Subject: Four-way pallet shuttle for our rack systems

Hello,

We build dense pallet racks and want a four-way shuttle to fit into them: a battery-driven rail vehicle that runs under a stored pallet, lifts it off its ledges and carries it along lanes and cross aisles without turning. We need 200 a year and aim to pay about €15,000 each. Your shop machines and welds. The tooling money covers a few small moulds, but no casting patterns or press dies.

It carries 1,500 kg on pallets of 1,200 x 800 and 1,200 x 1,000 mm, with the 1,200 side across the lane. Pallet undersides lie 160 mm above the lane's running surfaces. We want 10 mm of air when it passes below, and pallets at least 15 mm clear of the ledges when carried. Cross aisles have no ledges.

The rails are fixed. Lane surfaces are 60 mm wide and lie inside upright webs that stand 1,010 mm apart and 80 mm high; they have gaps of up to 40 mm at junctions. Cross rails have heads 45 mm wide, 950 mm between their inner edges, with 12 mm of free depth beside them. All rail heads are level.

Keep it under 1,250 mm long and 380 kg, since it rides our lifts with its load. Pallets stand at a pitch of 1,100 mm along a lane, and it must lift only one. It should reach 1.2 m/s empty and 0.9 m/s loaded, stop within 0.8 m when loaded, and change direction under load within 4 s.

Our chargers and rescue packs are 48 V; please stay within 2 kW of rated motor power. It should work 4 hours between charges at 25 pallets an hour, 40 m out and 40 m back. The halls are dry but dusty, 5 to 40 °C.

An emergency stop must be in reach on every side. A shuttle that dies in a lane can be reached only at its ends, and must be recoverable from there.

Regards,
Rack systems purchasing

# The design

**What the rack leaves me**

Payload and shuttle together may come to about 1,830 kg, or 18 kN. Under the pallets I have 150 mm of height, and in that height I need two sets of wheels, a way to swap them, and a pallet lift.

The lane gaps settle the number of lane wheels. I take 110 mm wheels. With four, each would drop 55 − √(55² − 20²) = 3.8 mm into a 40 mm gap. With four on each side, at 156 and 348 mm either side of the middle, only one pair is over a gap at a time and the other six wheels hold the body level. The cross rails have no gaps, so four cross wheels do, at 4.5 kN each. They carry flanges that hang 8 mm beside the rail heads, 946 mm over their outer faces. In the lane, four rollers on upright pins guide the shuttle, 1,002 mm across.

**Twelve wheels, one motor**

Only one set of wheels carries at a time. Two travel motors would mean a second servo, reducer and drive, with one set always idle, and the price argues against that. One 1.2 kW servo therefore turns all twelve wheels.

It gives 3.8 N m through 10 × 24/57 × 42/15 = 11.8:1, about 40 N m at the wheels after losses and 80 at peak. Rolling resistance at an assumed 2% is 360 N; the motor gives 40/0.055 = 727 N rated. Peak braking is 1,455 N, which is 0.79 m/s² loaded, so from 1.0 m/s it stops in 0.63 m.

A chain along each side would need tensioning inside a closed body. I use gear trains in greased, sealed cases, and the lane cases double as side beams. Each lane case has four idlers of 54 teeth. Their tip radius is 56.7 mm and the rail is only 55 below the axles, so they sit 11.5 mm above the axle line. In the cross cases, which rise with the lift, such idlers would reach 137 mm just as the lift meets the deck, whose middle has its underside at 131. There I use eight idlers of 37 teeth in each case, on the axle line.

The cases are milled from 6061. Castings would need patterns that the budget excludes. In steel, their roughly 15 litres of metal would add about 77 kg and break the mass limit. Gears are hobbed from 16MnCr5 and case-hardened; axles are 42CrMo4. A cross wheel overhangs its bearings, which are 37.5 mm apart, so the outer one takes 4.5 × 82.3/37.5 = 9.9 kN. An NJ206 with C = 44 kN lasts (44/9.9)^3.33, about 140 million turns.

Telescopic universal shafts, bought in, join the central transfer case to the four gear cases. On the cross side they also take up the lift's 60 mm of travel.

**One half turn for wheel change and pallet**

I could lift with four screw jacks. At about 35% efficiency they would take some 940 W to raise 15.9 kN by 35 mm in 1.7 s. Cranks ask about 620 W at their worst point, and at both ends of their turn the load stands on a dead centre, so the brake holds almost nothing.

The travel is the sum of what has to happen. The cross wheels go 10.7 mm below the lane wheels to take over. They rise 14 mm above them, which lifts their flanges 6 mm clear. The last 35.3 mm lift the deck. That is 60 mm, so the throw is 30.

A loaded shuttle crosses the aisle with its deck down, at bottom dead centre, and runs in the lane with its deck up, at top dead centre. Payload, deck and lift frame weigh 15.9 kN, and × 0.030 m that is 477 N m. The 750 W servo gives 2.4 × 260 × 0.8 = 500 N m through a bought 80:1 reducer and a 16/52 gear pair.

Four cam followers run in slots of hardened 42CrMo4 sliders behind the cross cases. Two beams of 25 mm S355 join the sliders front to rear, and four posts in bronze bushes guide the whole frame. Half the deck load bends a beam by 7.6 kN × 764/8 = 726 N m, or 55 MPa at the arch that clears a travel shaft. The beams' feet are deep because a cross wheel twists its slider with 4.5 kN × 105 mm = 470 N m.

A duplex 10B chain turns the left lift shaft. Its pull is 240/0.0457 = 5.3 kN, which would bow a 35 mm shaft by about 1.4 mm between its end bearings and upset the phase. An aluminium strut right beside the sprockets takes that pull from shaft to shaft. Between gear and sprocket the right shaft carries about 360 N m, or 51 MPa at its 33 mm circlip groove. The shafts make only half a turn, so each strand can hold a turnbuckle, and the two set tension and phase.

**Frame, deck and wiring**

The frame is welded S355: a 6 mm base, two cross members of 25 mm plate and two 12 mm side plates. The cross members are milled and drilled while loose, and a jig then holds them by those seats.

The deck is 2 mm sheet, too thin to carry pallets by itself. Under each shoulder lies an 8 mm S355 doubler, and two 70 x 15 ribs run right across. Embossed aluminium strips give grip. Sheet parts are laser-cut and bent, and the front and rear panels are the same piece, as are the left and right ones. Treads and roller tyres are TPU moulded onto steel; with the lamp lens these are the small moulds that I spend the tooling money on.

A 48 V, 32 Ah battery sits at the rear, with the drives and controller on a rubber-mounted plate at the front. Twelve cables pass through the chain's loop, in grooves under two acetal guides. Cables to the ends hang in bows where the cross cases move. Each face has a stop button. The drives brake first, and after 1.5 s a safety relay cuts torque and brake supply. Each end has a power button that also resets the relay, and a 48 V socket through which a rescue pack can lower the pallet and drive the shuttle out.

That can't help against a failed drive or motor, whose brake stays on. A winch must then drag the shuttle. With locked wheels and an assumed friction of 0.7, a loaded one resists with 0.7 × 18 = 12.6 kN. Each end therefore has two steel towing blocks behind its panel. Two M8 screws hold each on a lane case, so the pull goes straight to the wheels that resist, and see 6,300/(2 × 36.6) = 86 MPa of shear. Each block takes an M16 eye bolt, rated at 700 kg or 6.9 kN along its axis, for its 6.3 kN; an M12 one is good for only 3.3. Eyes that stayed on would stand out past the buffers, so I supply two bolts for each rescue pack, with a spreader bar that keeps both pulls straight. Neither is in the model yet.

**Putting it together**

The gear cases are built aside. The transfer case goes into the frame first, then the lane cases, then both lift shafts as one unit on their strut. Control plate, battery, lift frame, cross cases, towing blocks, corners and panels follow. The deck comes last: its four pins drop into bushes in the lift beams, and it lifts off again for service.

**Against the brief**

- Load: not shown yet for 1,500 kg. The beams hold, at 55 of 345 MPa, but the deck's overhang and the cross treads must still be worked out.
- Passing under pallets: met; the top is at 144.2 mm, which leaves 15.8.
- Clear of the ledges: met by calculation. The deck rises to 179.5 mm, 19.5 above them. Beam sag and tread squash take about 2.
- Rails: met for size, with 4 mm a side at the guide rollers and 2 at the flanges. So the shuttle must stop within about 2 mm of its place before the cross wheels go down; to be tested.
- Length: met, 1,108 mm over the buffers. The deck ends 530 mm from its middle, 70 short of the next pallet.
- Mass: estimated at 330 kg; to be weighed.
- Speed: met, 1.42 m/s empty and 1.0 loaded.
- Stopping: 0.63 m by calculation; to be tested.
- Direction change: met; 180° at 60° a second is 3 s, plus ramps.
- Power: met, 1.95 kW for both motors.
- Running time: 360 N over 40 m and 65 N back, 25 times an hour at 60% efficiency, is about 200 W. With 100 W for lifting, starting and the controls, 1,536 Wh last some 5 hours, or 4.1 once aged to 80%, which is too close on an assumed 2%; to be tested, with a larger battery if it draws over 300 W.
- Dust and temperature: gears and wheel bearings are sealed, but the lift's chain and slots are open; to be tested. The bare controller board behind the vents needs a cover. Heat at 40 °C, without a fan, isn't worked out yet and must be.
- Stops: met, with one on each face.
- Rescue: met for a flat battery, through the socket at each end. To be tested for a dead controller, since the bus and the drives' enable run over its board; if it fails, both need a way round that. Not shown for a failed drive or motor, whose brake then stays on: a winch drags the shuttle out by two towing blocks, but their eye bolts' 13.8 kN is under a tenth above the 12.6 kN of locked wheels; to be tested, and above a friction of 0.76 bolts and blocks must grow.
- Price: not costed, nor are the machine hours for 200 a year; both are due before release. One travel motor, one lift motor, shared panels and no casting patterns serve it.

Some weak spots stay open. The lift has only 5% of rated torque in hand, and relies on its 900 N m peak for stiff bushes; if that isn't enough, the reduction must rise. The belly is 6 mm above the rails but the charging contacts only 3, and treads under load take about half of that. Wear takes more, so the contacts must sit higher; the buyer has yet to say what his chargers allow. The position tolerance of the bearing seats alone can tilt an axle by 0.07/37.5, about 6 minutes, where roller bearings like 4; the fitter turns the axles while closing each case, to centre it. That can't move the seats, so their zone must shrink to 0.04. The load on the cross members' necks reverses at every wheel change. I estimate 130 MPa there against 190 allowed, and want that tested first. But 190 is for plain plate: the welds beside the necks bear far less. They need a fatigue sum, and thicker plate if it fails.

design.py (build123d, millimetres) builds the pieces and their assembly, and ends with product, the parts list, where each made piece names the folder of its shop programs. Its other words: bodies: what moves as one, the first standing still; joins: how the copies of a body hold; joints: a tree, each at 0 in the pose drawn; loops: pins that close a linkage; couples: gears, screws, belts and cables; followers: pushed along until they touch; rolls: how it runs on the floor; cables: drawn only; order: each copy with the way it comes from, and how far; show: about six seconds of the product at work; along: threaded on before the wire is fixed; carries: the load of its use; yearly: how many are made in a year; spec: the ratings, loads, sizes and flows of such a product; drives: what moves each axis; tools: tool points with their payload; tolerances: datums, sizes and fits that matter, by piece. Part 1 of 5:

FILE: design.py
"""Four-way pallet shuttle for 1,500 kg. The lane runs along y, the cross aisle along x."""

import math
from collections import defaultdict
from functools import cache

from build123d import *


# ---------------------------------------------------------------- Body and deck
HALF_WIDTH, HALF_LENGTH, CORNER_R = 485, 530, 22
CORNER_X, CORNER_Y = HALF_WIDTH - CORNER_R, HALF_LENGTH - CORNER_R
SKIN, SKIN_BEND, SEAM, DECK_GAP = 2, 1, 1, 2
STOUT, STOUT_BEND = 3, 3  # the sheet of the end panels and of brackets
SHOULDER_Z, TROUGH_Z = 141, 133
RAMP_FOOT, RAMP_HEAD = 294, 315
CREASE_Y, NOSE_SLOPE = 485, 24
SIDE_SEAM_Z, END_SEAM_Z, DIP_SEAM_Z = 129, 111, 101.5  # top edges of the panels
SIDE_SEAM_FALL = (449, 495)
END_SEAM_DIP = (250, 264)
SLOT_X, SLOT_Y, SLOT_LENGTH, SLOT_WIDTH = -186, 428, 108, 26
STRIP_X, STRIP_WIDTH, STRIP_LENGTH, STRIP_CORNER, STRIP_T = 402, 158, 954, 18, 2
BAR_CELL, BAR_LENGTH, BAR_SHORTEST, BAR_WIDTH, BAR_HEIGHT, BAR_PITCH, BAR_MARGIN = (70, 108), 50, 12, 3, 1.2, 11.4, 7
DOUBLER_T, DOUBLER_WIDTH, DOUBLER_LENGTH, DOUBLER_X, DOUBLER_RELIEF = 8, 150, 928, 397, 14
DOUBLER_Z = SHOULDER_Z - SKIN - DOUBLER_T
DECK_PIN_Y, DECK_PIN_D = 285, 12
RIB_Y, RIB_SIZE = 345, (848, 70, 15)
BRIDGE_Z, BRIDGE_WIDTH, BRIDGE_CROWN, BRIDGE_LENGTH = 120, 30, 124, 184
EYE_X, EYE_SCREW_X = (-24, 28), 19
PAD_SIZE, PAD_CORNER = (24, 60, 4), 3

# ---------------------------------------------------------------- Panels, seen from outside: x along the face, y up
BELLY_Z = 6  # the whole underside keeps this far above the treads
END_PANEL_HALF, END_FLANGE = 436.5, 19
END_BOTTOM_Z, BELLY_STEP, BELLY_FLANGE = 13, (255, 272), 22
END_SCREW_Y, END_SCREW_Z = 519, (22, 100)
SIDE_BOTTOM_Z, SIDE_FLANGE, SIDE_SCREW_X, ARCH_R = 24, 58, 437, 58
NOTCH_Y, NOTCH_Z, NOTCH_ANGLE = 463, 72, 35
LAMP_LENGTH, LAMP_HEIGHT, LAMP_POINT, LAMP_STUD = 84, 19, 8, 49
LENS_SIZE, LAMP_BOARD_SIZE, BOARD_T = (110, 24), (108, 22), 1.6
END_LAMPS, SIDE_LAMPS = [(-194, 85.5), (194, 85.5)], [(-252, 111), (252, 111)]
WINDOW, RANGER_STUD = (43, 25), 29
END_RANGER, END_SOCKET, SIDE_RANGER = (0, 77), (126, 53), (-66, 94)
END_BUTTON, SIDE_BUTTON, BUTTON_HOLE = (193, 32), (0, 97), 19.2
END_STOP, SIDE_STOP, STOP_HOLE, STOP_WELL = (-120, 58), (66, 99), 16.2, 46
STOP_STUD, STOP_SPACER, STOP_PLATE = 31, 11, (72, 36)
PILLAR_Y, PILLAR_Z, PILLAR_LENGTH, PILLAR_STUD = (-252, -84, 84, 252), 33, 35, 8  # they back the side panels
END_BOX, SIDE_BOX, BOX_STUD = (-206, 24), (0, 36), 66  # distribution boxes
VENTS, VENT_PITCH, VENT_WIDTH, VENT_HEIGHT, VENT_LEAN = 8, 14.5, 6.5, 17, 9.5
END_VENT_Z, SIDE_VENT_Z = 27, 57
BUFFER_X, BUFFER_Z, BUFFER_D, BUFFER_LENGTH, BUFFER_HOLE = 457, 60, 40, 24, 8.5
ROLLER_X, ROLLER_Y, ROLLER_Z, ROLLER_D, ROLLER_CORE_D, ROLLER_H = 478, 493, 43, 46, 38, 22
LUG_Z, LUG_R, BRACKET_TOP, BRACKET_WALL, BRACKET_START, BRACKET_FILLET = (28, 41), 15, 80, 6, 448, 9
BRACKET_SCREWS, BRACKET_DOWEL = [(458, 50), (458, 71)], (486, 73)
TOW_SIZE, TOW_Z, TOW_THREAD, TOW_DRILL, TOW_HOLE = (22, 40, 50), 27, (16, 24), (14, 30), 18  # towing blocks: across, up and along; M16 x 2 for an eye bolt
TOW_RECESS, TOW_SCREW = (474, 28), (488, 10)  # the lane case's horn is thinned from there, to that depth; screws: y, and distance above and below the thread

# ---------------------------------------------------------------- Wheels
NIP, HARD_NIP = 0.01, 0.03  # a seat lies so much under its ball bearing (M6), or under a roller bearing, cup or pin (N7)
WHEEL_D, CAP_D, CAP_T = 110, 84, 1.5
AXLE_Z = WHEEL_D / 2
WHEEL_INNER, WHEEL_OUTER = 156, 348
TREAD_Z, HUB_D, HUB_STEP = (49, 92.5), 94, 88  # along the axle, from the gear case's joint face
HUB_BOSS_D, HUB_RECESS_D, HUB_RECESS_Z = 42, 60, 76
FLANGE_D, FLANGE_Z, TREAD_CONE = 126, (48, 53), 0.7  # the cross wheels' flanges run inside their rails

# ---------------------------------------------------------------- Travel gear cases: x along the case, y up from the axles, z outward
LANE_JOINT, CROSS_JOINT = 400, 420
CASE_T, GEAR_ROOM, COVER_T = 46, 22, 18
CASE_HALF, CASE_CORNER, CASE_BELOW, LANE_TOP = 399, 6, AXLE_Z - BELLY_Z, 112
LANE_OUTSIDE = LANE_JOINT + CASE_T
HORN_END, TIP_START, TIP_END, TIP_TOP, TIP_BOTTOM = 500, 501, 527, 106, 7
BOSS_REACH, BOSS_TOP, CASE_FILLET = 44, SIDE_SEAM_Z - SKIN, 10.5  # bosses stand over the lane idlers
MODULE, BACKLASH, TIP_ROOM, PINION_ROOM_D, ROOM_BAND = 2, 0.08, 0.8, 42, 56
GEARS = {"Wheel gear": (42, 0), "Pinion": (15, 0.3), "Idler": (54, 0.35), "Cross idler": (37, 0.05)}  # teeth, profile shift
CROSS_ROWS = (3, 5)  # idlers on either side of a cross pinion
LANE_BOLTS, CROSS_BOLTS = [(198, 49), (306, 49), (208, -41), (296, -41)], [(170, 42), (290, 42), (170, -42), (290, -42)]
CASE_DOWEL, LANE_JACK, CROSS_JACK = (252, 38), (370, 48), (232, -41)  # two screws in the jacking threads part a case from its cover
END_CLOSING, LANE_CLOSING, CROSS_CLOSING = (390, 38), [(112, -40), (122, 48), (0, 55)], [(-84, -41), (-84, 41), (74, -41), (98, 41)]
LANE_NIPPLE, CROSS_NIPPLE = (-130, 24), (121, 12)  # place along the top, and depth to the gear room
CABLE_NOTCH_X, CABLE_NOTCH_WIDTH, CABLE_NOTCH_Z = -10, 35, 89
AXLE_END, STUB_END, STUB_KEY_Z, GEAR_KEY_Z, WHEEL_KEY_Z, IDLER_PIN = 75, -56, -43, 12.5, 60, (20, 50)
# Stepped seats: (diameter, depth) from the face that they are bored from. The pinion's bearings and the pins' free ends slide in.
AXLE_SEAT, AXLE_COVER_SEAT = [(62 - HARD_NIP, 16), (55, 24)], [(52 - HARD_NIP, 15), (44, 15.5)]
PINION_SEAT, PINION_COVER_SEAT = [(40 + NIP, 12), (32, 12.5)], [(40 + NIP, 12), (30, 18)]
PIN_PLAY = 0.08  # the room round a pin's free end
PIN_SEAT, PIN_COVER_SEAT = [(20 + PIN_PLAY, 20)], [(20 - HARD_NIP, 9)]

# ---------------------------------------------------------------- Transfer case: x is the product's y, y its z
TRANSFER_JOINT, TRANSFER_T, TRANSFER_ROOM, TRANSFER_COVER_T = 31, 40, 26, 14
TRANSFER_SPAN, TRANSFER_TOP, TRANSFER_SOLE, TRANSFER_RAMP = (-104, 42), 122, 14, 12  # it stands on its ends and hangs into the base between them
TRANSFER_MODULE, MOTOR_TEETH, TRANSFER_TEETH = 1.5, 57, 24
TRANSFER_SCREWS, TRANSFER_DOWELS, TRANSFER_FEET = [(-95, 113), (-48, 113)], [(-80, 113), (30, 38)], (-96, 33)
FOOT_SIZE, FOOT_HOLES = (25, 4, 44), (13, 15, 28)  # angle: leg, wall, length; holes: up one leg, out on the other, and apart
TRANSFER_SEAT, BEVEL_RECESS, MOTOR_RECESS = [(35 - NIP, 10), (30, 14)], (30, 9), (38, 1.5)
BEVEL_SIZE, BEVEL_BOLTS, BEVEL_SPIGOT, BEVEL_RISE = 70, 52, 40, 3  # it stands so far above the cross pinions, clear of the right half shaft
CROSS_SHAFT_X = TRANSFER_JOINT + TRANSFER_T + BEVEL_SIZE / 2
TRAVEL_RATIO, TRAVEL_REDUCER, TRAVEL_PCD, TRAVEL_MOTOR_LENGTH = 10, (80, 85), 70, 180
TRAVEL_SPIGOT, TRAVEL_COLLAR, TRAVEL_SHAFT, TRAVEL_KEY = (60, 3), (25, 4), (20, 40), 28  # planetary reducer of size 80, from its flange
TRANSFER_SHAFT_X, TRANSFER_SHAFT_HALF = TRANSFER_JOINT + TRANSFER_ROOM / 2, 55
HALF_SHAFT_JOINT, HALF_SHAFT_SLEEVE, HALF_SHAFT_BAR, HALF_SHAFT_BORE, HALF_SHAFT_SCREW = (28, 56), (24, 50), 18, 26, 12  # diameter and length of each
HALF_SHAFT_CROSS, HALF_SHAFT_FORK = 41, (11, 11, 17)  # from an end to its joint's centre; reach, width and gap of the ears
CARDAN_Y, YOKE_REACH, YOKE_HUB, YOKE_SCREW = (105, 346), 14, 30, 31

# ---------------------------------------------------------------- Lift
CHAIN_PITCH, SPROCKET_TEETH, CHAIN_ROLLER, CHAIN_ROW = 15.875, 18, 10.16, 16.59  # ISO 606 10B-2
CHAIN_PIN, CHAIN_CLIP = (5.08, 36.2), 4.1  # a riveted pin; a connecting pin is so much longer, on the side away from the strut
CHAIN_TAIL, TURNBUCKLE = 13, (10, 13, 60)  # pitches from a sprocket to a turnbuckle; its thread, and its nut's flats and length
LIFT_X, LIFT_Z = 270, 70
STRUT_Y, STRUT_T, STRUT_EYE_R, STRUT_BAND, STRUT_NOTCH, STRUT_FOOT_X = -125.5, 20, 44, (18, 92), (102, 56, 48), 194  # notch: x, floor, width
SPROCKET_T, SPROCKET_LENGTH, SPROCKET_SPACER = 9, 50, (45, 10)  # the spacer lies between the sprocket and the strut's bearing
CHAIN_Y = STRUT_Y - SPROCKET_SPACER[1] - (CHAIN_ROW + SPROCKET_T) / 2
CHAIN_GUIDES = {"Left chain guide": ((-205, 78), (-190, -118, -37, 60)), "Right chain guide": ((126, 205), (133, 192))}  # from x to x; screws
CHAIN_GUIDE_Y, CHAIN_GUIDE_T, CHAIN_GUIDE_RAMP, CHAIN_GUIDE_SCREW_Y = (-174, -110), 15, 2, STRUT_Y + 8
# The lift frame's heights hold with the cranks at LEVEL_ANGLE, where the cross treads are level with the lane treads. PICK_UP higher it meets the deck.
THROW, LEVEL_ANGLE, PICK_UP = 30, -40, 14
CRANK_ANGLE = -20
KEY_ANGLE = CRANK_ANGLE + 90
LEVEL_SINK, CRANK_SINK = [-THROW * math.sin(math.radians(angle)) for angle in (LEVEL_ANGLE, CRANK_ANGLE)]
DRAWN_RISE, DECK_STROKE = LEVEL_SINK - CRANK_SINK, LEVEL_SINK + THROW - PICK_UP
SLIDER_T, SLIDER_SPAN, SLOT_PLAY = 20, (148, 378), 0.3
SLIDER_Y = CROSS_JOINT - COVER_T - SLIDER_T
CRANK_T, CRANK_HUB_R, CRANK_NOSE_R, CRANK_GAP = 33, 30, 17, 2  # the gap lies on either side of a crank
CRANK_NIP, CRANK_LEAD_IN, CRANK_SPACER_D = 0.04, 1, 45
CIRCLIP_T, CIRCLIP_GROOVE, CIRCLIP_BACK, CIRCLIP_LUG, CIRCLIP_GAP, CIRCLIP_HOLE = 1.5, (33, 1.6), 3.9, (5, 5.6), 5, 2.5  # DIN 471, 35 x 1.5
CRANK_Y = SLIDER_Y - CRANK_GAP - CRANK_T
FOLLOWER_D, FOLLOWER_ROLLER, FOLLOWER_STUD, FOLLOWER_SHANK = 35, (0.8, 18.8), 32.5, 15.5  # NUKR35
LIFT_SHAFT_HALF, SPROCKET_KEY_Y, SPROCKET_SCREW_Y = CRANK_Y + CRANK_T - 1, CHAIN_Y - 12, CHAIN_Y - 27
LIFT_MODULE, LIFT_TEETH, LIFT_SHIFT, LIFT_PINION_TEETH, LIFT_PINION_SHIFT, LIFT_PINION_RISE = 2, 52, -0.25, 16, 0.6, 14
LIFT_ROOM, LIFT_COVER_T, LIFT_CASE_SPAN, LIFT_CASE_HEIGHT, LIFT_PINION_ROOM_R = 54, 17, (-60, 124), 114, 31
LIFT_CASE_T, LIFT_NIPPLE = LIFT_ROOM + LIFT_COVER_T, ((LIFT_CASE_SPAN[1], 34, 30), 42)  # the nipple's place, and the depth to the gear room
LIFT_RELIEF = (12, 8)  # height and depth of the rebate that clears the cross member's weld
LIFT_SCREWS, LIFT_DOWELS, LIFT_MOUNTS = [(-49, -47), (-49, 47), (115, -47), (115, 47), (60, -47)], [(98, -47), (116, -14)], [(108, -28), (108, 32)]
LIFT_PEG, LIFT_PEG_DEPTH = (108, 2), 16  # a dowel that takes the gearbox's torque into the frame
LIFT_WHEEL_SEAT, LIFT_PINION_SEAT = [(72 - NIP, 12), (64, 17)], [(52 - NIP, 15), (46, 17)]
LIFT_RATIO, LIFT_REDUCER, LIFT_PCD, LIFT_MOTOR_LENGTH = 80, (90, 130), 76, 150
BLOCK_SIZE, BLOCK_BOLTS, BLOCK_DOWEL, BLOCK_SEAT = (116, 88, 21), (92, 64), 48, [(72 + NIP, 19), (62, 21)]  # the seat opens toward the cross member
BLOCK_DOWEL_D = 8 + HARD_NIP  # the dowels slide in the block
BLOCK_SHIM = (56, 72, 1)  # DIN 988: two fix each rear bearing in its seat, and the front ones float by as much
BEAM_X, BEAM_WIDTH, BEAM_HEIGHT, BEAM_STEP_Y, BEAM_SCREW_Z, BEAM_DOWEL_Z = 353, 25, 60, 307, (38, 76), 57
BEAM_FOOT, BEAM_FILLETS, BEAM_ARCH_R = (334, 26), (6, 3), 20  # foot: from y, down to z; fillets at foot and step; the arch clears a half shaft
BEAM_TOP = DOUBLER_Z - PICK_UP
POST_X, POST_Y, POST_D, POST_LENGTH, POST_FLANGE, POST_PCD, POST_SEAT = 180, 358, 20, 101, (44, 7), 33, (46, 0.8)
GUIDE_Z, GUIDE_SIZE, GUIDE_SCREW = 48, (60, 42, 30), 20

# ---------------------------------------------------------------- Frame and electrics
BASE_T, BASE_HALF = 6, (370, 380)
FLOOR = BELLY_Z + BASE_T
MEMBER_Y, MEMBER_T, MEMBER_TOP, MEMBER_EAR, MEMBER_EAR_TOP, MEMBER_LOW, SADDLE_D = 304, 20, 66, (146, 332), 114, 44, 48
MEMBER_SKIM, MEMBER_SEAT, MEMBER_NOTCH = 2.5, (134, 352, 24), (78, 48, 46)  # seats: from x, to x, from z; notch: x, floor, width
MEMBER_EAR_R, MEMBER_NECK_R, MEMBER_BEVEL = 4, 12, 11  # the necks lie under the lift beams; the ends are bevelled on both faces for welding
LIFT_JOINT = MEMBER_Y - LIFT_CASE_T
SIDE_PLATE_T, SIDE_PLATE_GAP, SIDE_PLATE_SILL = 12, 186, 13
BATTERY_AT, BATTERY_SIZE, BATTERY_FEET = (-91, 163), (310, 236, 104), (100, 252)
CONTROL_AT, CONTROL_SIZE, MOUNT_H = (0, -238), (464, 122, 6), 10
CONTROL_MOUNTS = [(side * 224, y) for side in (-1, 1) for y in (-281, -185)]
CONTROL_TOP = FLOOR + MOUNT_H + CONTROL_SIZE[2]
CONTROLLER_AT, CONTROLLER_SIZE, CONTROLLER_HOLES, STANDOFF_H = (-168, CONTROL_AT[1]), (92, 120), (84, 112), 8
TIE_H, TIE_BORE, TWIN_PITCH = 8.5, 10, 8  # a cable's height in its holder; two cables side by side
ANCHOR_EAR, ANCHOR_T = 11, 2  # holders beside the chain are screwed down by an ear
# Bought units on the control plate and on the base: centre, body size, screw spacing in x and y
DRIVE_SIZE, DRIVE_EARS = (85, 100, 35), (95, 0)
PLATE_UNITS = {
    "Travel drive": ((-70, -242), DRIVE_SIZE, DRIVE_EARS),
    "Lift drive": ((176, -242), DRIVE_SIZE, DRIVE_EARS),
    "Isolator": ((24, -223), (60, 26, 40), (74, 0)),
    "Contactor": ((24, -255), (60, 34, 52), (74, 0)),
    "Converter": ((24, -286), (70, 24, 36), (84, 0)),
}
BASE_UNITS = {
    "Safety relay": ((-314, -238), (40, 90, 72), (54, 0)),
    "Code reader": ((-118, -353), (46, 40, 42), (60, 0)),
    "Charging block": ((-15, 353), (130, 36, 16), (144, 0)),
    "Charge contactor": ((-123, 353), (36, 28, 40), (0, 38)),
    "Aerial": ((-262, -255), (30, 50, 12), (0, 64)),
    "Lift switches": ((BEAM_WIDTH / 2 - BEAM_X + 17, -55), (28, 20, 104), (0, 36)),
}
BASE_WINDOWS = {"Code reader": (32, 26), "Charging block": (112, 26), "Aerial": (24, 42)}
CONTACT_SIZE, CONTACT_PITCH, CONTACT_PROUD = (40, 14), 60, 3  # the charging block's sprung contacts stand out of the belly
EAR_T, TERMINAL_D, TERMINAL_H = 4, 8, 5
# Terminals of each unit, from its centre: (x, y) on its top, or (side, y, z) on its left or right flank
DRIVE_TERMINALS = {"encoder": (-34, 40), "brake": (-20, 40), "motor": (-5, 40), "minus": (14, 40), "bus": (-12, -12), "stop": (-12, -30), "plus": (30, -26), "minus tap": (14, -40),
                   "link in": (-1, 45, TIE_H), "link out": (1, 45, TIE_H), "minus in": (-1, 36, TIE_H), "minus out": (1, 36, TIE_H), "plus in": (-1, -24, TIE_H)}
TERMINALS = {
    "Travel drive": DRIVE_TERMINALS,
    "Lift drive": DRIVE_TERMINALS,
    "Isolator": {"in": (-20, 6), "out": (20, 6)},
    "Contactor": {"in": (20, -5), "out": (-20, 6), "second out": (1, -11, TIE_H), "coil and mirror": (0, -10)},
    "Converter": {"minus": (-24, 5), "control": (-9, -5), "relay": (6, -5), "plus": (20, 0)},
    "Safety relay": {"chain": (0, 30), "drives": (0, 8), "coil and mirror": (0, -12), "supply": (0, -32)},
    "Code reader": {"signal": (0, 0)},
    "Charging block": {"plus": (-1, 9, 9), "minus": (-1, -9, 9)},
    "Charge contactor": {"plus in": (1, 9, 9), "minus in": (1, -9, 9), "charge plus": (-12, 0), "charge minus": (0, 0), "coil": (12, 0)},
    "Aerial": {"signal": (0, 0)},
    "Lift switches": {},
}
CONTROLLER_PLUGS = {"left": (-22, 53), "lift switches": (0, 53), "rear": (22, 53), "front": (-22, 41), "right": (22, 41), "battery": (36, -4),
                    "drives": (36, -22), "supply": (36, -40), "aerial": (-38, -27), "code reader": (-10, -54), "safety relay": (18, -54)}
STRAP_X, STRAP_Y = -95, 317  # where the end cables are tied to the cross members
# The battery's terminals: front (-1) or rear (1) face, x and z
BATTERY_SOCKETS = {"bus": (-1, -132, 111), "minus": (-1, -56, 102), "front service": (-1, -19, 102), "plus": (-1, 4, 102),
                   "charge plus": (1, -135, 98), "charge minus": (1, -123, 78), "coil": (1, -111, 92), "rear service": (1, STRAP_X - TWIN_PITCH / 2, MEMBER_TOP + TIE_H)}
FUSES, FUSE_SIZE, FUSE_STUD = {"plus": "Fuse", "charge plus": "Charge fuse"}, (22, 20), (8, 10)  # bolted straight onto their terminals
SWITCH_FACES_Z, SWITCH_SOCKET_Z = (56, 78, 100), 100
# Where cables run and are tied
POWER, MOTOR, END_TRUNK, TRUNK, LINK, SIGNAL, THIN = 6.5, 9, 7, 6, 5.5, 4, 3  # diameters
TRUNK_Y, RISE_Y, DROP_X, RISE_X, COVER_X = -184, -171, 238, 375, 393
BASE_TIES, PLATE_TIE_X, LINK_TIE_X, BATTERY_TIE_Y, NOTCH_TIE_Y = [(290, TRUNK_Y), (350, RISE_Y)], (-80, 60, 130, 200), (80, 110), (80, 250), (411, 450)
LAMP_TIE_X, PANEL_TIES = 438, {"upper": (90, 94), "lower": (70, 44)}
# The cables that cross the strut in the chain guides' grooves: x and diameter; and the grooves' widths
SERVO_CABLES = {"motor": MOTOR, "brake": SIGNAL, "encoder": SIGNAL}
CROSSINGS = {PLATE_UNITS[drive][0][0] + DRIVE_TERMINALS[name][0]: d for drive in ("Travel drive", "Lift drive") for name, d in SERVO_CABLES.items()}
CROSSINGS |= {CONTROLLER_AT[0] + CONTROLLER_PLUGS[name][0]: d for name, d in (("lift switches", SIGNAL), ("rear", END_TRUNK))}
CROSSINGS |= {BATTERY_SOCKETS[name][1]: d for name, d in (("bus", SIGNAL), ("minus", POWER), ("front service", END_TRUNK), ("plus", POWER))}
GROOVE_WIDTHS = {SIGNAL: 5, POWER: 8, END_TRUNK: 8, MOTOR: 12}

# ---------------------------------------------------------------- Standard sizes
PITCH = {3: 0.5, 4: 0.7, 5: 0.8, 6: 1, 8: 1.25, 10: 1.5, 12: 1.75, 16: 1.5}
TAP_DRILL = {3: 2.5, 4: 3.3, 5: 4.2, 6: 5, 8: 6.8, 10: 8.5, 12: 10.2, 16: 14.5}
CLEARANCE = {3: 3.4, 4: 4.5, 5: 5.5, 6: 6.6, 8: 9, 10: 11, 12: 13.5}
COUNTERBORE = {6: (11, 6.5), 8: (15, 8.5), 10: (18, 11), 12: (20, 13)}
CAP_HEAD = {3: (5.5, 2.5), 4: (7, 3), 5: (8.5, 4), 6: (10, 5), 8: (13, 6), 10: (16, 8), 12: (18, 10)}  # ISO 4762: head, key
KEYS = {17: (5, 5, 3, 2.3), 19: (6, 6, 3.5, 2.8), 20: (6, 6, 3.5, 2.8), 25: (8, 7, 4, 3.3), 30: (8, 7, 4, 3.3), 35: (10, 8, 5, 3.3)}  # DIN 6885: width, height, t1, t2
BEARINGS = {"6205": (25, 52, 15), "6203": (17, 40, 12), "6003": (17, 35, 10), "6207": (35, 72, 17), "6910": (50, 72, 12), "6201": (12, 32, 10)}
ROLLER_BEARINGS = {"NJ206": (30, 62, 16), "NJ205": (25, 52, 15)}
PRESSURE, NIPPLE_THREAD = math.radians(20), (6, 8)
PIN_POSITION, SEAT_POSITION, DOWEL_POSITION = 0.065, 0.07, 0.02  # the zone of an axis: the travel cases' pin and bearing seats, the small gearboxes' dowel holes
SLIP, TIGHT, LEAD_IN = 0.02, 0.012, 0.5  # a shaft lies so much under (g6) or over (k6) its bore
DRILL_POINT = 0.3  # of the diameter, at 118 degrees
BOTTOM = (Align.CENTER, Align.CENTER, Align.MIN)
TOP = (Align.CENTER, Align.CENTER, Align.MAX)


# ================================================================ Sketches and cutters that many pieces share
def slip(bore):
    """The radius of a shaft that slides into that bore."""
    return (bore - SLIP) / 2


def tight(bore):
    """The radius of a shaft that is pressed into that bore."""
    return (bore + TIGHT) / 2


def centreless(bore):
    """The radius of a long shaft that is ground from bar of that size."""
    return (bore - 0.05) / 2


def chamfered(points):
    """An outline of (radius, z); a third number chamfers that corner."""
    outline = []
    for before, corner, after in zip(points[-1:] + points[:-1], points, points[1:] + points[:1]):
        if len(corner) == 2:
            outline.append(corner)
            continue
        for other in (before, after):
            share = corner[2] / math.dist(corner[:2], other[:2])
            outline.append((corner[0] + (other[0] - corner[0]) * share, corner[1] + (other[1] - corner[1]) * share))
    return outline


def half_section(outline):
    with BuildSketch(Plane.XZ) as section:
        Polygon(*chamfered(outline), align=None)
    return section.sketch


def seat(steps, lead_in=LEAD_IN):
    """A stepped bore that goes down from z = 0."""
    outline, top = [(0, 0)], lead_in
    if lead_in:
        outline.append((steps[0][0] / 2 + lead_in, 0))
    for diameter, depth in steps:
        outline += [(diameter / 2, -top), (diameter / 2, -depth)]
        top = depth
    with BuildPart() as cutter:
        revolve(half_section(outline + [(0, -top)]), Axis.Z)
    return cutter.part


def plain(diameter, depth):
    return seat([(diameter, depth)], 0)


def drill_point(diameter, depth):
    """The cone that a twist drill leaves under that depth."""
    with BuildPart() as cutter:
        revolve(half_section([(0, -depth), (diameter / 2, -depth), (0, -depth - DRILL_POINT * diameter)]), Axis.Z)
    return cutter.part


def tapped(size, depth):
    """A blind thread, drilled three pitches deeper."""
    return seat([(size, depth), (TAP_DRILL[size], depth + 3 * PITCH[size])], 0)


def reamed(diameter, depth):
    """A blind dowel hole, drilled 3 deeper."""
    return seat([(diameter, depth), (diameter - 0.2, depth + 3)], 0)


def counterbored(size, depth):
    return seat([COUNTERBORE[size], (CLEARANCE[size], depth)], 0)


def nipple_bore(depth):
    return seat([NIPPLE_THREAD, (TAP_DRILL[NIPPLE_THREAD[0]], depth)], 0)


def keyseat(shaft, length):
    """A closed keyseat on the +x side of a shaft along z."""
    width, height, depth, _ = KEYS[shaft]
    with BuildPart() as cutter:
        with BuildSketch(Plane.YZ.offset(shaft / 2 - depth)):
            SlotOverall(length, width, rotation=90)
        extrude(amount=height)
    return cutter.part


def keyway(bore):
    """A keyway right through a hub, on its +x side."""
    width, _, _, depth = KEYS[bore]
    with BuildPart() as cutter:
        Box(bore / 2 + depth, width, 400, align=(Align.MIN, Align.CENTER, Align.CENTER))
    return cutter.part


def tip_radius(module, teeth, shift=0):
    return module * (teeth / 2 + 1 + shift)


def involute(angle):
    return math.tan(angle) - angle


def centre_distance(module, teeth, shift):
    """From the sums of a pair's teeth and shifts."""
    working = PRESSURE
    for _ in range(5):
        working -= (involute(working) - involute(PRESSURE) - 2 * shift * math.tan(PRESSURE) / teeth) / math.tan(working) ** 2
    return module * teeth / 2 * math.cos(PRESSURE) / math.cos(working)


def centres(*gears):
    """The distance between two gears of the travel cases."""
    return centre_distance(MODULE, *[sum(values) for values in zip(*[GEARS[gear] for gear in gears])])


def gear_profile(module, teeth, shift=0):
    """20 degree involute teeth, one of them on +x; the blank gives their tips."""
    base, root, tip = module * teeth / 2 * math.cos(PRESSURE), module * (teeth / 2 - 1.25 + shift), tip_radius(module, teeth, shift) + 0.2
    half = lambda r: (math.pi / 2 + 2 * shift * math.tan(PRESSURE) - BACKLASH / module) / teeth + involute(PRESSURE) - involute(math.acos(min(base / r, 1)))
    point = lambda r, angle: (r * math.cos(angle), r * math.sin(angle))
    foot, edges = max(base, root), []
    for k in range(teeth):
        middle, following = 2 * math.pi * k / teeth, 2 * math.pi * (k + 1) / teeth
        for side in (-1, 1):
            edges.append(Edge.make_three_point_arc(*[point(r, middle + side * half(r)) for r in (foot, 0.55 * foot + 0.45 * tip, tip)]))
            if root < base:
                edges.append(Edge.make_line(point(root, middle + side * half(foot)), point(foot, middle + side * half(foot))))
        edges.append(Edge.make_line(point(tip, middle - half(tip)), point(tip, middle + half(tip))))
        edges.append(Edge.make_line(point(root, middle + half(foot)), point(root, following - half(foot))))
    return Face(Wire(edges))


def bent_section(points, radius=SKIN_BEND, thickness=SKIN):
    """The section of a bent sheet; the points are one of its faces, and the metal lies to their right."""
    corners = [Vector(*p) for p in points]
    runs = [(b - a).normalized() for a, b in zip(corners, corners[1:])]
    rights = [Vector(run.Y, -run.X) for run in runs]
    mitres = [rights[0], *((a + b) / (1 + a.dot(b)) for a, b in zip(rights, rights[1:])), rights[-1]]
    others = [corner + mitre * thickness for corner, mitre in zip(corners, mitres)]
    with BuildSketch() as section:
        Polygon(*[(p.X, p.Y) for p in others + corners[::-1]], align=None)
        for k in range(1, len(corners) - 1):
            outside, inside = (corners[k], others[k]) if runs[k].dot(rights[k - 1]) > 0 else (others[k], corners[k])
            fillet(section.vertices().sort_by_distance(outside)[0], radius + thickness)
            fillet(section.vertices().sort_by_distance(inside)[0], radius)
    return section.sketch


def symmetric(half):
    """The points of a right half, followed by their mirror images."""
    return half + [(-x, y) for x, y in half[::-1]]


def grid(spacing, centre=(0, 0)):
    return sorted({(centre[0] + sx * spacing[0] / 2, centre[1] + sy * spacing[1] / 2) for sx in (-1, 1) for sy in (-1, 1)})


def circle_of(centre, diameter, count=4, start=45):
    angles = [math.radians(start + 360 * k / count) for k in range(count)]
    return [(centre[0] + diameter / 2 * math.cos(a), centre[1] + diameter / 2 * math.sin(a)) for a in angles]


def either_side(centre, distance):
    return grid((2 * distance, 0), centre)


def mirrored(points):
    return sorted({(s * x, y) for s in (-1, 1) for x, y in points})


def notch(x, floor, width):
    """Round at the bottom and open at the top."""
    with BuildSketch() as cutter:
        with Locations((x, floor + width / 2 + 50)):
            SlotCenterToCenter(100, width, rotation=90)
    return cutter.sketch


def on_face(point, outward):
    """A place on a face: its z looks out of the metal."""
    return Plane(origin=point, z_dir=outward).location


def at_level(points, z):
    return [Pos(x, y, z) for x, y in points]


def under_level(points, z):
    return [Pos(x, y, z) * Rot(180, 0, 0) for x, y in points]


# ================================================================ Frame, MAG-welded in a jig that holds the finished cross members by their seats and dowel holes
# Angle feet: the heel of each, and how far it is turned. Two hold the transfer case down, one steadies the chain strut.
FEET = [((TRANSFER_JOINT + TRANSFER_T, y + FOOT_HOLES[2] / 2), 0) for y in TRANSFER_FEET] + [((STRUT_FOOT_X - FOOT_HOLES[2] / 2, STRUT_Y + STRUT_T), 90)]
FOOT_PLACES = [Pos(*heel, FLOOR) * Rot(0, 0, angle) for heel, angle in FEET]
FOOT_UPRIGHT_HOLE, FOOT_FLAT_HOLE = (FOOT_SIZE[1], -FOOT_HOLES[2] / 2, FOOT_HOLES[0]), (FOOT_HOLES[1], FOOT_HOLES[2] / 2, FOOT_SIZE[1])
POSTS = grid((2 * POST_X, 2 * POST_Y))
BASE_ANCHORS = [Pos(s * x, y, FLOOR) * Rot(0, 0, 90 - s * 90) for s in (-1, 1) for x, y in BASE_TIES]
BASE_THREADS = {
    3: mirrored([(x + ANCHOR_EAR, y) for x, y in BASE_TIES]),
    4: CONTROL_MOUNTS + [p for centre, _, ears in BASE_UNITS.values() for p in grid(ears, centre)],
    5: [p for post in POSTS for p in circle_of(post, POST_PCD)],
    6: grid(BATTERY_FEET, BATTERY_AT) + [tuple((place * Pos(FOOT_FLAT_HOLE)).position)[:2] for place in FOOT_PLACES],
}
POST_SPIGOT_D = 12
TRANSFER_WINDOW = ((TRANSFER_JOINT + (TRANSFER_T - TRANSFER_COVER_T) / 2, sum(TRANSFER_SPAN) / 2),
                   (TRANSFER_T + TRANSFER_COVER_T + 4, TRANSFER_SPAN[1] - TRANSFER_SPAN[0] - 2 * TRANSFER_SOLE + 6))


def make_base_plate():
    with BuildPart() as plate:
        with BuildSketch():
            RectangleRounded(2 * BASE_HALF[0], 2 * BASE_HALF[1], 8)
            for centre, window in [(BASE_UNITS[unit][0], window) for unit, window in BASE_WINDOWS.items()] + [TRANSFER_WINDOW]:
                with Locations(centre):
                    RectangleRounded(*window, 3, mode=Mode.SUBTRACT)
        extrude(amount=BASE_T)
        for size, points in BASE_THREADS.items():
            with Locations(*points):
                Hole(size / 2)
        with Locations(*at_level(POSTS, BASE_T)):
            add(seat([POST_SEAT, (POST_SPIGOT_D, BASE_T)], 0), mode=Mode.SUBTRACT)
    return plate.part


def make_angle_foot():
    leg, wall, length = FOOT_SIZE
    with BuildPart() as foot:
        with BuildSketch(Plane.XZ):
            Polygon((0, 0), (leg, 0), (leg, wall), (wall, wall), (wall, leg), (0, leg), align=None)
        extrude(amount=length / 2, both=True)
        with Locations(on_face(FOOT_UPRIGHT_HOLE, (1, 0, 0)), Pos(FOOT_FLAT_HOLE)):
            add(plain(CLEARANCE[6], wall), mode=Mode.SUBTRACT)
    return foot.part


MEMBER_BOLTS = [p for s in (-1, 1) for p in grid(BLOCK_BOLTS, (s * LIFT_X, LIFT_Z))]
MEMBER_PEG = (LIFT_X - LIFT_PEG[0], LIFT_Z + LIFT_PEG[1])
MEMBER_DOWELS = [p for s in (-1, 1) for p in either_side((s * LIFT_X, LIFT_Z), BLOCK_DOWEL)] + [MEMBER_PEG]
MEMBER_DOWEL_D = 8 - HARD_NIP  # the dowels are tight here, and slide in the blocks and the lift case
MEMBER_GEARBOX = [(LIFT_X - x, LIFT_Z + y) for x, y in LIFT_MOUNTS]


def member_outline():
    with BuildSketch() as outline:
        Polygon(*symmetric([(BASE_HALF[0], FLOOR), (BASE_HALF[0], MEMBER_LOW), (MEMBER_EAR[1], MEMBER_LOW), (MEMBER_EAR[1], MEMBER_EAR_TOP),
                            (MEMBER_EAR[0], MEMBER_EAR_TOP), (MEMBER_EAR[0], MEMBER_TOP)]), align=None)
        fillet(outline.vertices().filter_by_position(Axis.Y, MEMBER_TOP, MEMBER_EAR_TOP), MEMBER_EAR_R)
        fillet([outline.vertices().sort_by_distance((hand * MEMBER_EAR[1], MEMBER_LOW))[0] for hand in (-1, 1)], MEMBER_NECK_R)
        add([notch(x, LIFT_Z - SADDLE_D / 2, SADDLE_D) for x in (-LIFT_X, LIFT_X)] + [notch(*MEMBER_NOTCH)], mode=Mode.SUBTRACT)
    return outline.sketch


def member_seat(hand):
    start, end, low = MEMBER_SEAT
    with BuildSketch() as face:
        with Locations((hand * (start + end) / 2, low)):
            RectangleRounded(end - start, MEMBER_EAR_TOP + 7 - low, 6.5, align=(Align.CENTER, Align.MIN))
    return face.sketch


def make_cross_member():
    """Upright across the base: ears with milled seats for the bearing blocks and the lift gearbox, notches for the lift shafts and the universal shaft."""
    with BuildPart() as member:
        extrude(Pos(0, 0, -MEMBER_SKIM) * member_outline(), amount=MEMBER_T + 2 * MEMBER_SKIM, dir=(0, 0, 1))
        uprights = member.edges().filter_by(Axis.Y).group_by(Axis.X)
        chamfer(uprights[0] + uprights[-1], MEMBER_BEVEL)
        for hand in (-1, 1):
            for level in (-MEMBER_SKIM, MEMBER_T):
                extrude(Pos(0, 0, level) * member_seat(hand), amount=MEMBER_SKIM, mode=Mode.SUBTRACT)
        for diameter, points in ((10, MEMBER_BOLTS), (MEMBER_DOWEL_D, MEMBER_DOWELS), (CLEARANCE[8], MEMBER_GEARBOX)):
            with Locations(*points):
                Hole(diameter / 2)
    return member.part


def make_side_plate():
    """Carries a lane case; the pinion's stub and the cables pass through its open middle."""
    half, top = MEMBER_Y + MEMBER_T + 10, LANE_TOP - AXLE_Z
    with BuildPart() as plate:
        with BuildSketch() as outline:
            Polygon(*symmetric([(half, -CASE_BELOW), (half, top), (SIDE_PLATE_GAP, top), (SIDE_PLATE_GAP, SIDE_PLATE_SILL - AXLE_Z)]), align=None)
            fillet(outline.vertices().filter_by_position(Axis.Y, SIDE_PLATE_SILL - AXLE_Z, top), 6)
        extrude(amount=SIDE_PLATE_T)
        with Locations(*LANE_TRAIN.bolts, *CASE_DOWELS):
            Hole(8 / 2)
    return plate.part


# ================================================================ Travel gear cases
def gear_tip(gear):
    return tip_radius(MODULE, *GEARS[gear])


class Train:
    """The gears and holes of one case. Two rows lead from the pinion to the outer wheels; an odd number of gears lies between it and every wheel, so all turn the same way."""

    def __init__(self, pinion, rows, idler, bolts, closing, jack, nipple, top):
        self.pinion, self.rows, self.idler = pinion, rows, idler
        self.kinds = {point: "Wheel gear" if abs(point[0]) in (WHEEL_INNER, WHEEL_OUTER) else idler for row in rows for point in row}
        self.axles, self.idlers = [sorted(point for point in self.kinds if self.kinds[point] == kind) for kind in ("Wheel gear", idler)]
        self.kinds[pinion] = "Pinion"
        self.rooms = [(2 * (gear_tip("Wheel gear") + TIP_ROOM), self.axles), (2 * (gear_tip(idler) + TIP_ROOM), self.idlers), (PINION_ROOM_D, [pinion])]
        self.bolts, self.jacks, self.closing = mirrored(bolts), mirrored([jack]), grid((2 * END_CLOSING[0], 2 * END_CLOSING[1])) + closing
        self.nipple, self.nipple_depth = (nipple[0], top, GEAR_ROOM / 2), nipple[1]


def lane_train():
    """Its large idlers stand above the axles, so that they keep inside the belly."""
    step = (WHEEL_OUTER - WHEEL_INNER) / 2
    rise = math.sqrt(centres("Wheel gear", "Idler") ** 2 - step ** 2)
    row = [(WHEEL_INNER - step, rise), (WHEEL_INNER, 0), (WHEEL_INNER + step, rise), (WHEEL_OUTER, 0)]
    pinion = (0, rise - math.sqrt(centres("Pinion", "Idler") ** 2 - row[0][0] ** 2))
    return Train(pinion, [[(s * x, y) for x, y in row] for s in (-1, 1)], "Idler", LANE_BOLTS, mirrored(LANE_CLOSING), LANE_JACK, LANE_NIPPLE, LANE_TOP - AXLE_Z)


def cross_train(hand):
    last, step = WHEEL_OUTER - centres("Wheel gear", "Cross idler"), centres("Cross idler", "Cross idler")
    rows = [[(s * (last - k * step), 0) for k in reversed(range(count))] + [(s * WHEEL_OUTER, 0)] for s, count in zip((hand, -hand), CROSS_ROWS)]
    near, far = rows[0][0][0], rows[1][0][0]
    pinion = ((near + far) / 2, math.sqrt(centres("Pinion", "Cross idler") ** 2 - ((near - far) / 2) ** 2))
    return Train(pinion, rows, "Cross idler", CROSS_BOLTS, [(hand * x, y) for x, y in CROSS_CLOSING], CROSS_JACK, (hand * CROSS_NIPPLE[0], CROSS_NIPPLE[1]), CASE_BELOW)


LANE_TRAIN, FRONT_TRAIN, REAR_TRAIN = lane_train(), cross_train(1), cross_train(-1)
LANE_SHAFT_Z, CROSS_SHAFT_Z = AXLE_Z + LANE_TRAIN.pinion[1], AXLE_Z + FRONT_TRAIN.pinion[1]
CASE_DOWELS = mirrored([CASE_DOWEL])
TIP_Z = END_PANEL_HALF - LANE_JOINT
LANE_TIP_HOLES = [(s * END_SCREW_Y, z - AXLE_Z) for s in (-1, 1) for z in END_SCREW_Z]
LANE_BRACKET_SCREWS = [(s * y, z - AXLE_Z) for s in (-1, 1) for y, z in BRACKET_SCREWS]
LANE_BRACKET_DOWELS = either_side((0, BRACKET_DOWEL[1] - AXLE_Z), BRACKET_DOWEL[0])
TOW_X, TOW_Y = LANE_JOINT + TOW_RECESS[1] - TOW_SIZE[0] / 2, HALF_LENGTH - STOUT - 0.5  # the middle of a towing block's front
LANE_TOW_SCREWS = grid((2 * TOW_SCREW[0], 2 * TOW_SCREW[1]), (0, TOW_Z - AXLE_Z))
LANE_PILLARS = [(y, PILLAR_Z - AXLE_Z) for y in PILLAR_Y]
PILLAR_THREAD, COVER_DOWEL_DEPTH = 10, 11
BOSS_Y = (LANE_TRAIN.idlers[0][0], 0, LANE_TRAIN.idlers[-1][0])
LANE_PANEL_SCREWS = [(y, BOSS_TOP - AXLE_Z, SIDE_SCREW_X - LANE_JOINT) for y in BOSS_Y]


def gear_room(train):
    with BuildSketch() as room:
        Rectangle(2 * WHEEL_OUTER, ROOM_BAND)
        for diameter, points in train.rooms:
            with Locations(*points):
                Circle(diameter / 2)
    return room.sketch


def cross_outline(hand):
    """The end's cables cross it in a notch between two idlers."""
    with BuildSketch() as outline:
        RectangleRounded(2 * CASE_HALF, 2 * CASE_BELOW, CASE_CORNER)
        with Locations((hand * CABLE_NOTCH_X, CABLE_NOTCH_Z - AXLE_Z)):
            RectangleRounded(CABLE_NOTCH_WIDTH, CASE_BELOW, CASE_FILLET, align=(Align.CENTER, Align.MIN), mode=Mode.SUBTRACT)
    return outline.sketch


def lane_outline(horns):
    """The lane case is also the side beam: its horns reach to the corners, and its bosses carry the side panel and the deck."""
    top, boss, inner = LANE_TOP - AXLE_Z, BOSS_TOP - AXLE_Z, LANE_TRAIN.idlers[2][0]
    with BuildSketch() as outline:
        if horns:
            Polygon(*symmetric([(HORN_END, -CASE_BELOW), (TIP_END, TIP_BOTTOM - AXLE_Z), (TIP_END, TIP_TOP - AXLE_Z), (HORN_END, top)]), align=None)
        else:
            with Locations((0, (top - CASE_BELOW) / 2)):
                RectangleRounded(2 * CASE_HALF, top + CASE_BELOW, CASE_CORNER)
        for y in BOSS_Y:
            with Locations((y, boss / 2)):
                Rectangle(2 * (BOSS_REACH if y else BOSS_REACH + inner), boss)
        fillet(outline.vertices().filter_by_position(Axis.Y, top - 1, top + 1).filter_by_position(Axis.X, BOSS_Y[0] - BOSS_REACH - 1, BOSS_Y[-1] + BOSS_REACH + 1), CASE_FILLET)
    return outline.sketch


def gear_case(train, outline):
    with BuildPart() as case:
        extrude(outline, amount=CASE_T, dir=(0, 0, 1))
        extrude(gear_room(train), amount=GEAR_ROOM, mode=Mode.SUBTRACT)
        for steps, points in ((AXLE_SEAT, train.axles), (PIN_SEAT, train.idlers), (PINION_SEAT, [train.pinion])):
            with Locations(*under_level(points, GEAR_ROOM)):
                add(seat(steps), mode=Mode.SUBTRACT)
        with Locations(*train.bolts):
            Hole(CLEARANCE[8] / 2)
        with Locations(*at_level(train.closing, CASE_T)):
            add(counterbored(6, CASE_T), mode=Mode.SUBTRACT)
        with Locations(on_face(train.nipple, (0, 1, 0))):
            add(nipple_bore(train.nipple_depth), mode=Mode.SUBTRACT)
    return case.part


def gear_cover(train, outline):
    with BuildPart() as cover:
        extrude(outline, amount=COVER_T, dir=(0, 0, -1))
        for steps, points in ((AXLE_COVER_SEAT, train.axles), (PIN_COVER_SEAT, train.idlers), (PINION_COVER_SEAT, [train.pinion])):
            with Locations(*points):
                add(seat(steps), mode=Mode.SUBTRACT)
        for diameter, points in ((CLEARANCE[8], train.bolts), (6, train.closing + train.jacks)):
            with Locations(*points):
                Hole(diameter / 2)
        with Locations(*under_level(CASE_DOWELS, -COVER_T)):  # blind, which keeps the grease in
            add(reamed(8, COVER_DOWEL_DEPTH), mode=Mode.SUBTRACT)
    return cover.part


def make_lane_case():
    with BuildPart() as case:
        add(gear_case(LANE_TRAIN, lane_outline(horns=True)))
        for start, depth in ((CASE_HALF, GEAR_ROOM), TOW_RECESS, (TIP_START, TIP_Z)):  # the horns thin toward their tips
            with Locations(*either_side((0, 0), start + 100)):
                Box(200, 200, depth, align=BOTTOM, mode=Mode.SUBTRACT)
        for diameter, points in ((CLEARANCE[5], LANE_TIP_HOLES), (8, LANE_BRACKET_SCREWS), (6, LANE_BRACKET_DOWELS)):
            with Locations(*points):
                Hole(diameter / 2)
        with Locations(*at_level(LANE_TOW_SCREWS, CASE_T)):  # their heads lie under the corner brackets
            add(counterbored(8, CASE_T), mode=Mode.SUBTRACT)
        with Locations(*[on_face(p, (0, 1, 0)) for p in LANE_PANEL_SCREWS]):
            add(tapped(5, 12), mode=Mode.SUBTRACT)
        with Locations(*at_level(LANE_PILLARS, CASE_T)):
            add(tapped(5, PILLAR_THREAD), mode=Mode.SUBTRACT)
    return case.part


def make_lane_cover():
    return gear_cover(LANE_TRAIN, lane_outline(horns=False))


def make_front_case():
    return gear_case(FRONT_TRAIN, cross_outline(1))


def make_front_cover():
    return gear_cover(FRONT_TRAIN, cross_outline(1))


def make_rear_case():
    return gear_case(REAR_TRAIN, cross_outline(-1))


def make_rear_cover():
    return gear_cover(REAR_TRAIN, cross_outline(-1))


# Turned outlines are (radius, z) or (radius, z, chamfer).
def idler_outline(gear):
    bore = (26 - HARD_NIP) / 2
    return [(bore, 1.1, LEAD_IN), (gear_tip(gear), 1.1, 0.5), (gear_tip(gear), 20.9, 0.5), (bore, 20.9, LEAD_IN)]

def hub_outline(shift, back):
    """back leads from the seal's boss to the rim; the tread lies `shift` further out than on a lane wheel."""
    step, face = HUB_STEP + shift, TREAD_Z[1] + shift
    return [(15, 38, LEAD_IN), (HUB_BOSS_D / 2, 38, 1), *back, (HUB_D / 2, TREAD_Z[0] + shift), (HUB_D / 2, step), (CAP_D / 2, step),
            (CAP_D / 2, face), (HUB_RECESS_D / 2, face, LEAD_IN), (HUB_RECESS_D / 2, HUB_RECESS_Z), (15, HUB_RECESS_Z, LEAD_IN)]


GEAR_TIP, PINION_TIP = gear_tip("Wheel gear"), gear_tip("Pinion")
WHEEL_GEAR = [(15, 3, LEAD_IN), (GEAR_TIP, 3, 0.5), (GEAR_TIP, 21, 0.5), (20, 21), (20, GEAR_ROOM), (15, GEAR_ROOM, LEAD_IN)]
PINION = [(0, STUB_END), (slip(17), STUB_END, 1), (slip(17), -20), (tight(17), -20), (tight(17), 0), (11.5, 0), (11.5, 1), (PINION_TIP, 1, 0.5),
          (PINION_TIP, 21, 0.5), (11.5, 21), (11.5, GEAR_ROOM), (tight(17), GEAR_ROOM), (tight(17), 33.5, LEAD_IN), (0, 33.5)]
AXLE = [(0, -14.5), (tight(25), -14.5, 1), (tight(25), 0), (17.5, 0), (17.5, 3), (tight(30), 3), (tight(30), 38), (slip(30), 38), (slip(30), AXLE_END, 1), (0, AXLE_END)]
AXLE_KEYS, AXLE_THREAD = [(GEAR_KEY_Z, 18), (WHEEL_KEY_Z, 25)], 20
CROSS_SHIFT = FLANGE_Z[1] - TREAD_Z[0]
HUB = hub_outline(0, [(HUB_BOSS_D / 2, TREAD_Z[0])])
FLANGED_HUB = hub_outline(CROSS_SHIFT, [(HUB_BOSS_D / 2, FLANGE_Z[0]), (FLANGE_D / 2, FLANGE_Z[0], 0.5), (FLANGE_D / 2, FLANGE_Z[1], 3)])
CAP_SPIGOT_R = (HUB_RECESS_D + 0.09) / 2
CAP = [(0, 0), (26, 0), (26, -7), (CAP_SPIGOT_R, -7, LEAD_IN), (CAP_SPIGOT_R, 0), (CAP_D / 2, 0, 0.5), (CAP_D / 2, CAP_T, 0.5), (0, CAP_T)]  # a blade gets under its rim


def make_wheel_gear():
    with BuildPart() as gear:
        revolve(half_section(WHEEL_GEAR), Axis.Z)
        extrude(gear_profile(MODULE, *GEARS["Wheel gear"]), amount=100, both=True, mode=Mode.INTERSECT)
        add(keyway(30), mode=Mode.SUBTRACT)
    return gear.part


def idler_gear(kind):
    with BuildPart() as gear:
        revolve(half_section(idler_outline(kind)), Axis.Z)
        extrude(gear_profile(MODULE, *GEARS[kind]), amount=100, both=True, mode=Mode.INTERSECT)
    return gear.part


def make_idler():
    return idler_gear("Idler")


def make_cross_idler():
    return idler_gear("Cross idler")


def make_pinion():
    with BuildPart() as pinion:
        revolve(half_section(PINION), Axis.Z)
        extrude(gear_profile(MODULE, *GEARS["Pinion"]), amount=100, both=True, mode=Mode.INTERSECT)
        with Locations((0, 0, STUB_KEY_Z)):
            add(keyseat(17, 20), mode=Mode.SUBTRACT)
    return pinion.part


def make_axle():
    with BuildPart() as axle:
        revolve(half_section(AXLE), Axis.Z)
        for z, length in AXLE_KEYS:
            with Locations((0, 0, z)):
                add(keyseat(30, length), mode=Mode.SUBTRACT)
        with Locations((0, 0, AXLE_END)):
            add(tapped(10, AXLE_THREAD), mode=Mode.SUBTRACT)
    return axle.part


def keyed_hub(outline):
    with BuildPart() as hub:
        revolve(half_section(outline), Axis.Z)
        add(keyway(30), mode=Mode.SUBTRACT)
    return hub.part


def make_wheel_hub():
    return keyed_hub(HUB)


def make_flanged_hub():
    return keyed_hub(FLANGED_HUB)


def crowned_tyre(diameter, low, high, crown, edge, inside):
    """A tyre between two heights; inside is its bore's outline, from the top down."""
    rim = diameter / 2 - crown
    with BuildPart() as tyre:
        with BuildSketch(Plane.XZ) as section:
            with BuildLine():
                ThreePointArc((rim, low), (diameter / 2, (low + high) / 2), (rim, high))
                Polyline((rim, high), *inside, (rim, low))
            make_face()
            fillet(section.vertices().group_by(Axis.X)[-1], edge)
        revolve(axis=Axis.Z)
    return tyre.part


def make_tread():
    """Polyurethane of 95 Shore A, bonded to the primed hub."""
    return crowned_tyre(WHEEL_D, *TREAD_Z, 0.6, 2, [(CAP_D / 2, TREAD_Z[1]), (CAP_D / 2, HUB_STEP), (HUB_D / 2, HUB_STEP), (HUB_D / 2, TREAD_Z[0])])


def make_cross_tread():
    """Coned away from its flange, so that a pair of wheels steers itself to the middle of the track."""
    low, high, step = [z + CROSS_SHIFT for z in (*TREAD_Z, HUB_STEP)]
    rim = WHEEL_D / 2 - (high - low) * math.tan(math.radians(TREAD_CONE))
    with BuildPart() as tyre:
        with BuildSketch(Plane.XZ) as section:
            Polygon((HUB_D / 2, low), (WHEEL_D / 2, low), (rim, high), (CAP_D / 2, high), (CAP_D / 2, step), (HUB_D / 2, step), align=None)
            fillet(section.vertices().sort_by_distance((rim, high))[0], 2)
        revolve(axis=Axis.Z)
    return tyre.part


def make_hub_cap():
    with BuildPart() as cap:
        revolve(half_section(CAP), Axis.Z)
    return cap.part


# ================================================================ Transfer case and lane shafts
LANE_SHAFT_AT, BEVEL_AT = (0, LANE_SHAFT_Z), (0, CROSS_SHAFT_Z + BEVEL_RISE)
MOTOR_RISE = (BEVEL_AT[1] - LANE_SHAFT_Z) / 2
TRAVEL_MOTOR = (-math.sqrt((TRANSFER_MODULE * (MOTOR_TEETH + TRANSFER_TEETH) / 2) ** 2 - MOTOR_RISE ** 2), LANE_SHAFT_Z + MOTOR_RISE)
TRANSFER_CLOSING = TRANSFER_SCREWS + [(x, FLOOR + FOOT_HOLES[0]) for x in TRANSFER_FEET]  # the lower two also hold the feet
BEVEL_SCREWS, TRAVEL_REDUCER_SCREWS = grid((BEVEL_BOLTS, BEVEL_BOLTS), BEVEL_AT), circle_of(TRAVEL_MOTOR, TRAVEL_PCD)
MOTOR_TIP, TRANSFER_TIP = tip_radius(TRANSFER_MODULE, MOTOR_TEETH), tip_radius(TRANSFER_MODULE, TRANSFER_TEETH)
MOTOR_HUB_R, MOTOR_HUB = 18, (TRAVEL_COLLAR[1] - TRANSFER_COVER_T, TRAVEL_SHAFT[1] - TRANSFER_COVER_T)
MOTOR_GEAR = [(10, MOTOR_HUB[0], LEAD_IN), (MOTOR_HUB_R, MOTOR_HUB[0], 0.5), (MOTOR_HUB_R, 1), (MOTOR_TIP, 1, 0.4), (MOTOR_TIP, 15, 0.4), (MOTOR_HUB_R, 15),
              (MOTOR_HUB_R, MOTOR_HUB[1], 0.5), (10, MOTOR_HUB[1], LEAD_IN)]
MOTOR_GEAR_SCREW, TRAVEL_PILOT = (0, MOTOR_HUB_R, 20.5), (TRAVEL_SPIGOT[0], TRAVEL_SPIGOT[1] + 0.5)
TRANSFER_GEAR = [(8.5, 0.1, LEAD_IN), (12, 0.1), (12, 1), (TRANSFER_TIP, 1, 0.4), (TRANSFER_TIP, TRANSFER_ROOM - 1, 0.4), (12, TRANSFER_ROOM - 1),
                 (12, TRANSFER_ROOM - 0.1), (8.5, TRANSFER_ROOM - 0.1, LEAD_IN)]
# The half shafts are telescopic and have a joint at each end: the three cases need not be in line, and the transfer case lifts out alone.
HALF_SHAFT_END = LANE_JOINT + STUB_END + HALF_SHAFT_BORE - 1
HALF_SHAFTS = {side: HALF_SHAFT_END - hand * TRANSFER_SHAFT_X - TRANSFER_SHAFT_HALF + HALF_SHAFT_BORE - 1 for side, hand in (("right", 1), ("left", -1))}


def transfer_outline():
    half = (TRANSFER_SPAN[1] - TRANSFER_SPAN[0]) / 2
    sole = half - TRANSFER_SOLE
    with BuildSketch() as outline:
        Polygon(*symmetric([(sole - TRANSFER_RAMP, BELLY_Z), (sole, FLOOR), (half, FLOOR), (half, TRANSFER_TOP)]), align=None)
        fillet(outline.vertices().filter_by_position(Axis.X, -sole, sole), 9)
        fillet([corner for corner in outline.vertices() if abs(corner.X) > half - 1], 3)
    return Pos(sum(TRANSFER_SPAN) / 2, 0) * outline.sketch


def transfer_room():
    with BuildSketch() as room:
        with Locations(TRAVEL_MOTOR):
            Circle(MOTOR_TIP + 1)
        with Locations(LANE_SHAFT_AT):
            Circle(TRANSFER_TIP + 0.7)
        with Locations((0, BEVEL_AT[1] - BEVEL_RISE / 2)):
            RectangleRounded(BEVEL_BOLTS + 16, BEVEL_BOLTS + 16 + BEVEL_RISE, 8)
    return room.sketch


def make_transfer_case():
    with BuildPart() as case:
        extrude(transfer_outline(), amount=TRANSFER_T)
        extrude(transfer_room(), amount=TRANSFER_ROOM, mode=Mode.SUBTRACT)
        wall = TRANSFER_T - TRANSFER_ROOM
        for cutter, points in ((seat(TRANSFER_SEAT), [LANE_SHAFT_AT]), (plain(BEVEL_SPIGOT, wall), [BEVEL_AT]),
                               (plain(*MOTOR_RECESS), [TRAVEL_MOTOR]), (counterbored(6, wall), BEVEL_SCREWS)):
            with Locations(*under_level(points, TRANSFER_ROOM)):
                add(cutter, mode=Mode.SUBTRACT)
        for diameter, points in ((CLEARANCE[6], TRANSFER_CLOSING), (6, TRANSFER_DOWELS)):
            with Locations(*points):
                Hole(diameter / 2)
    return case.part
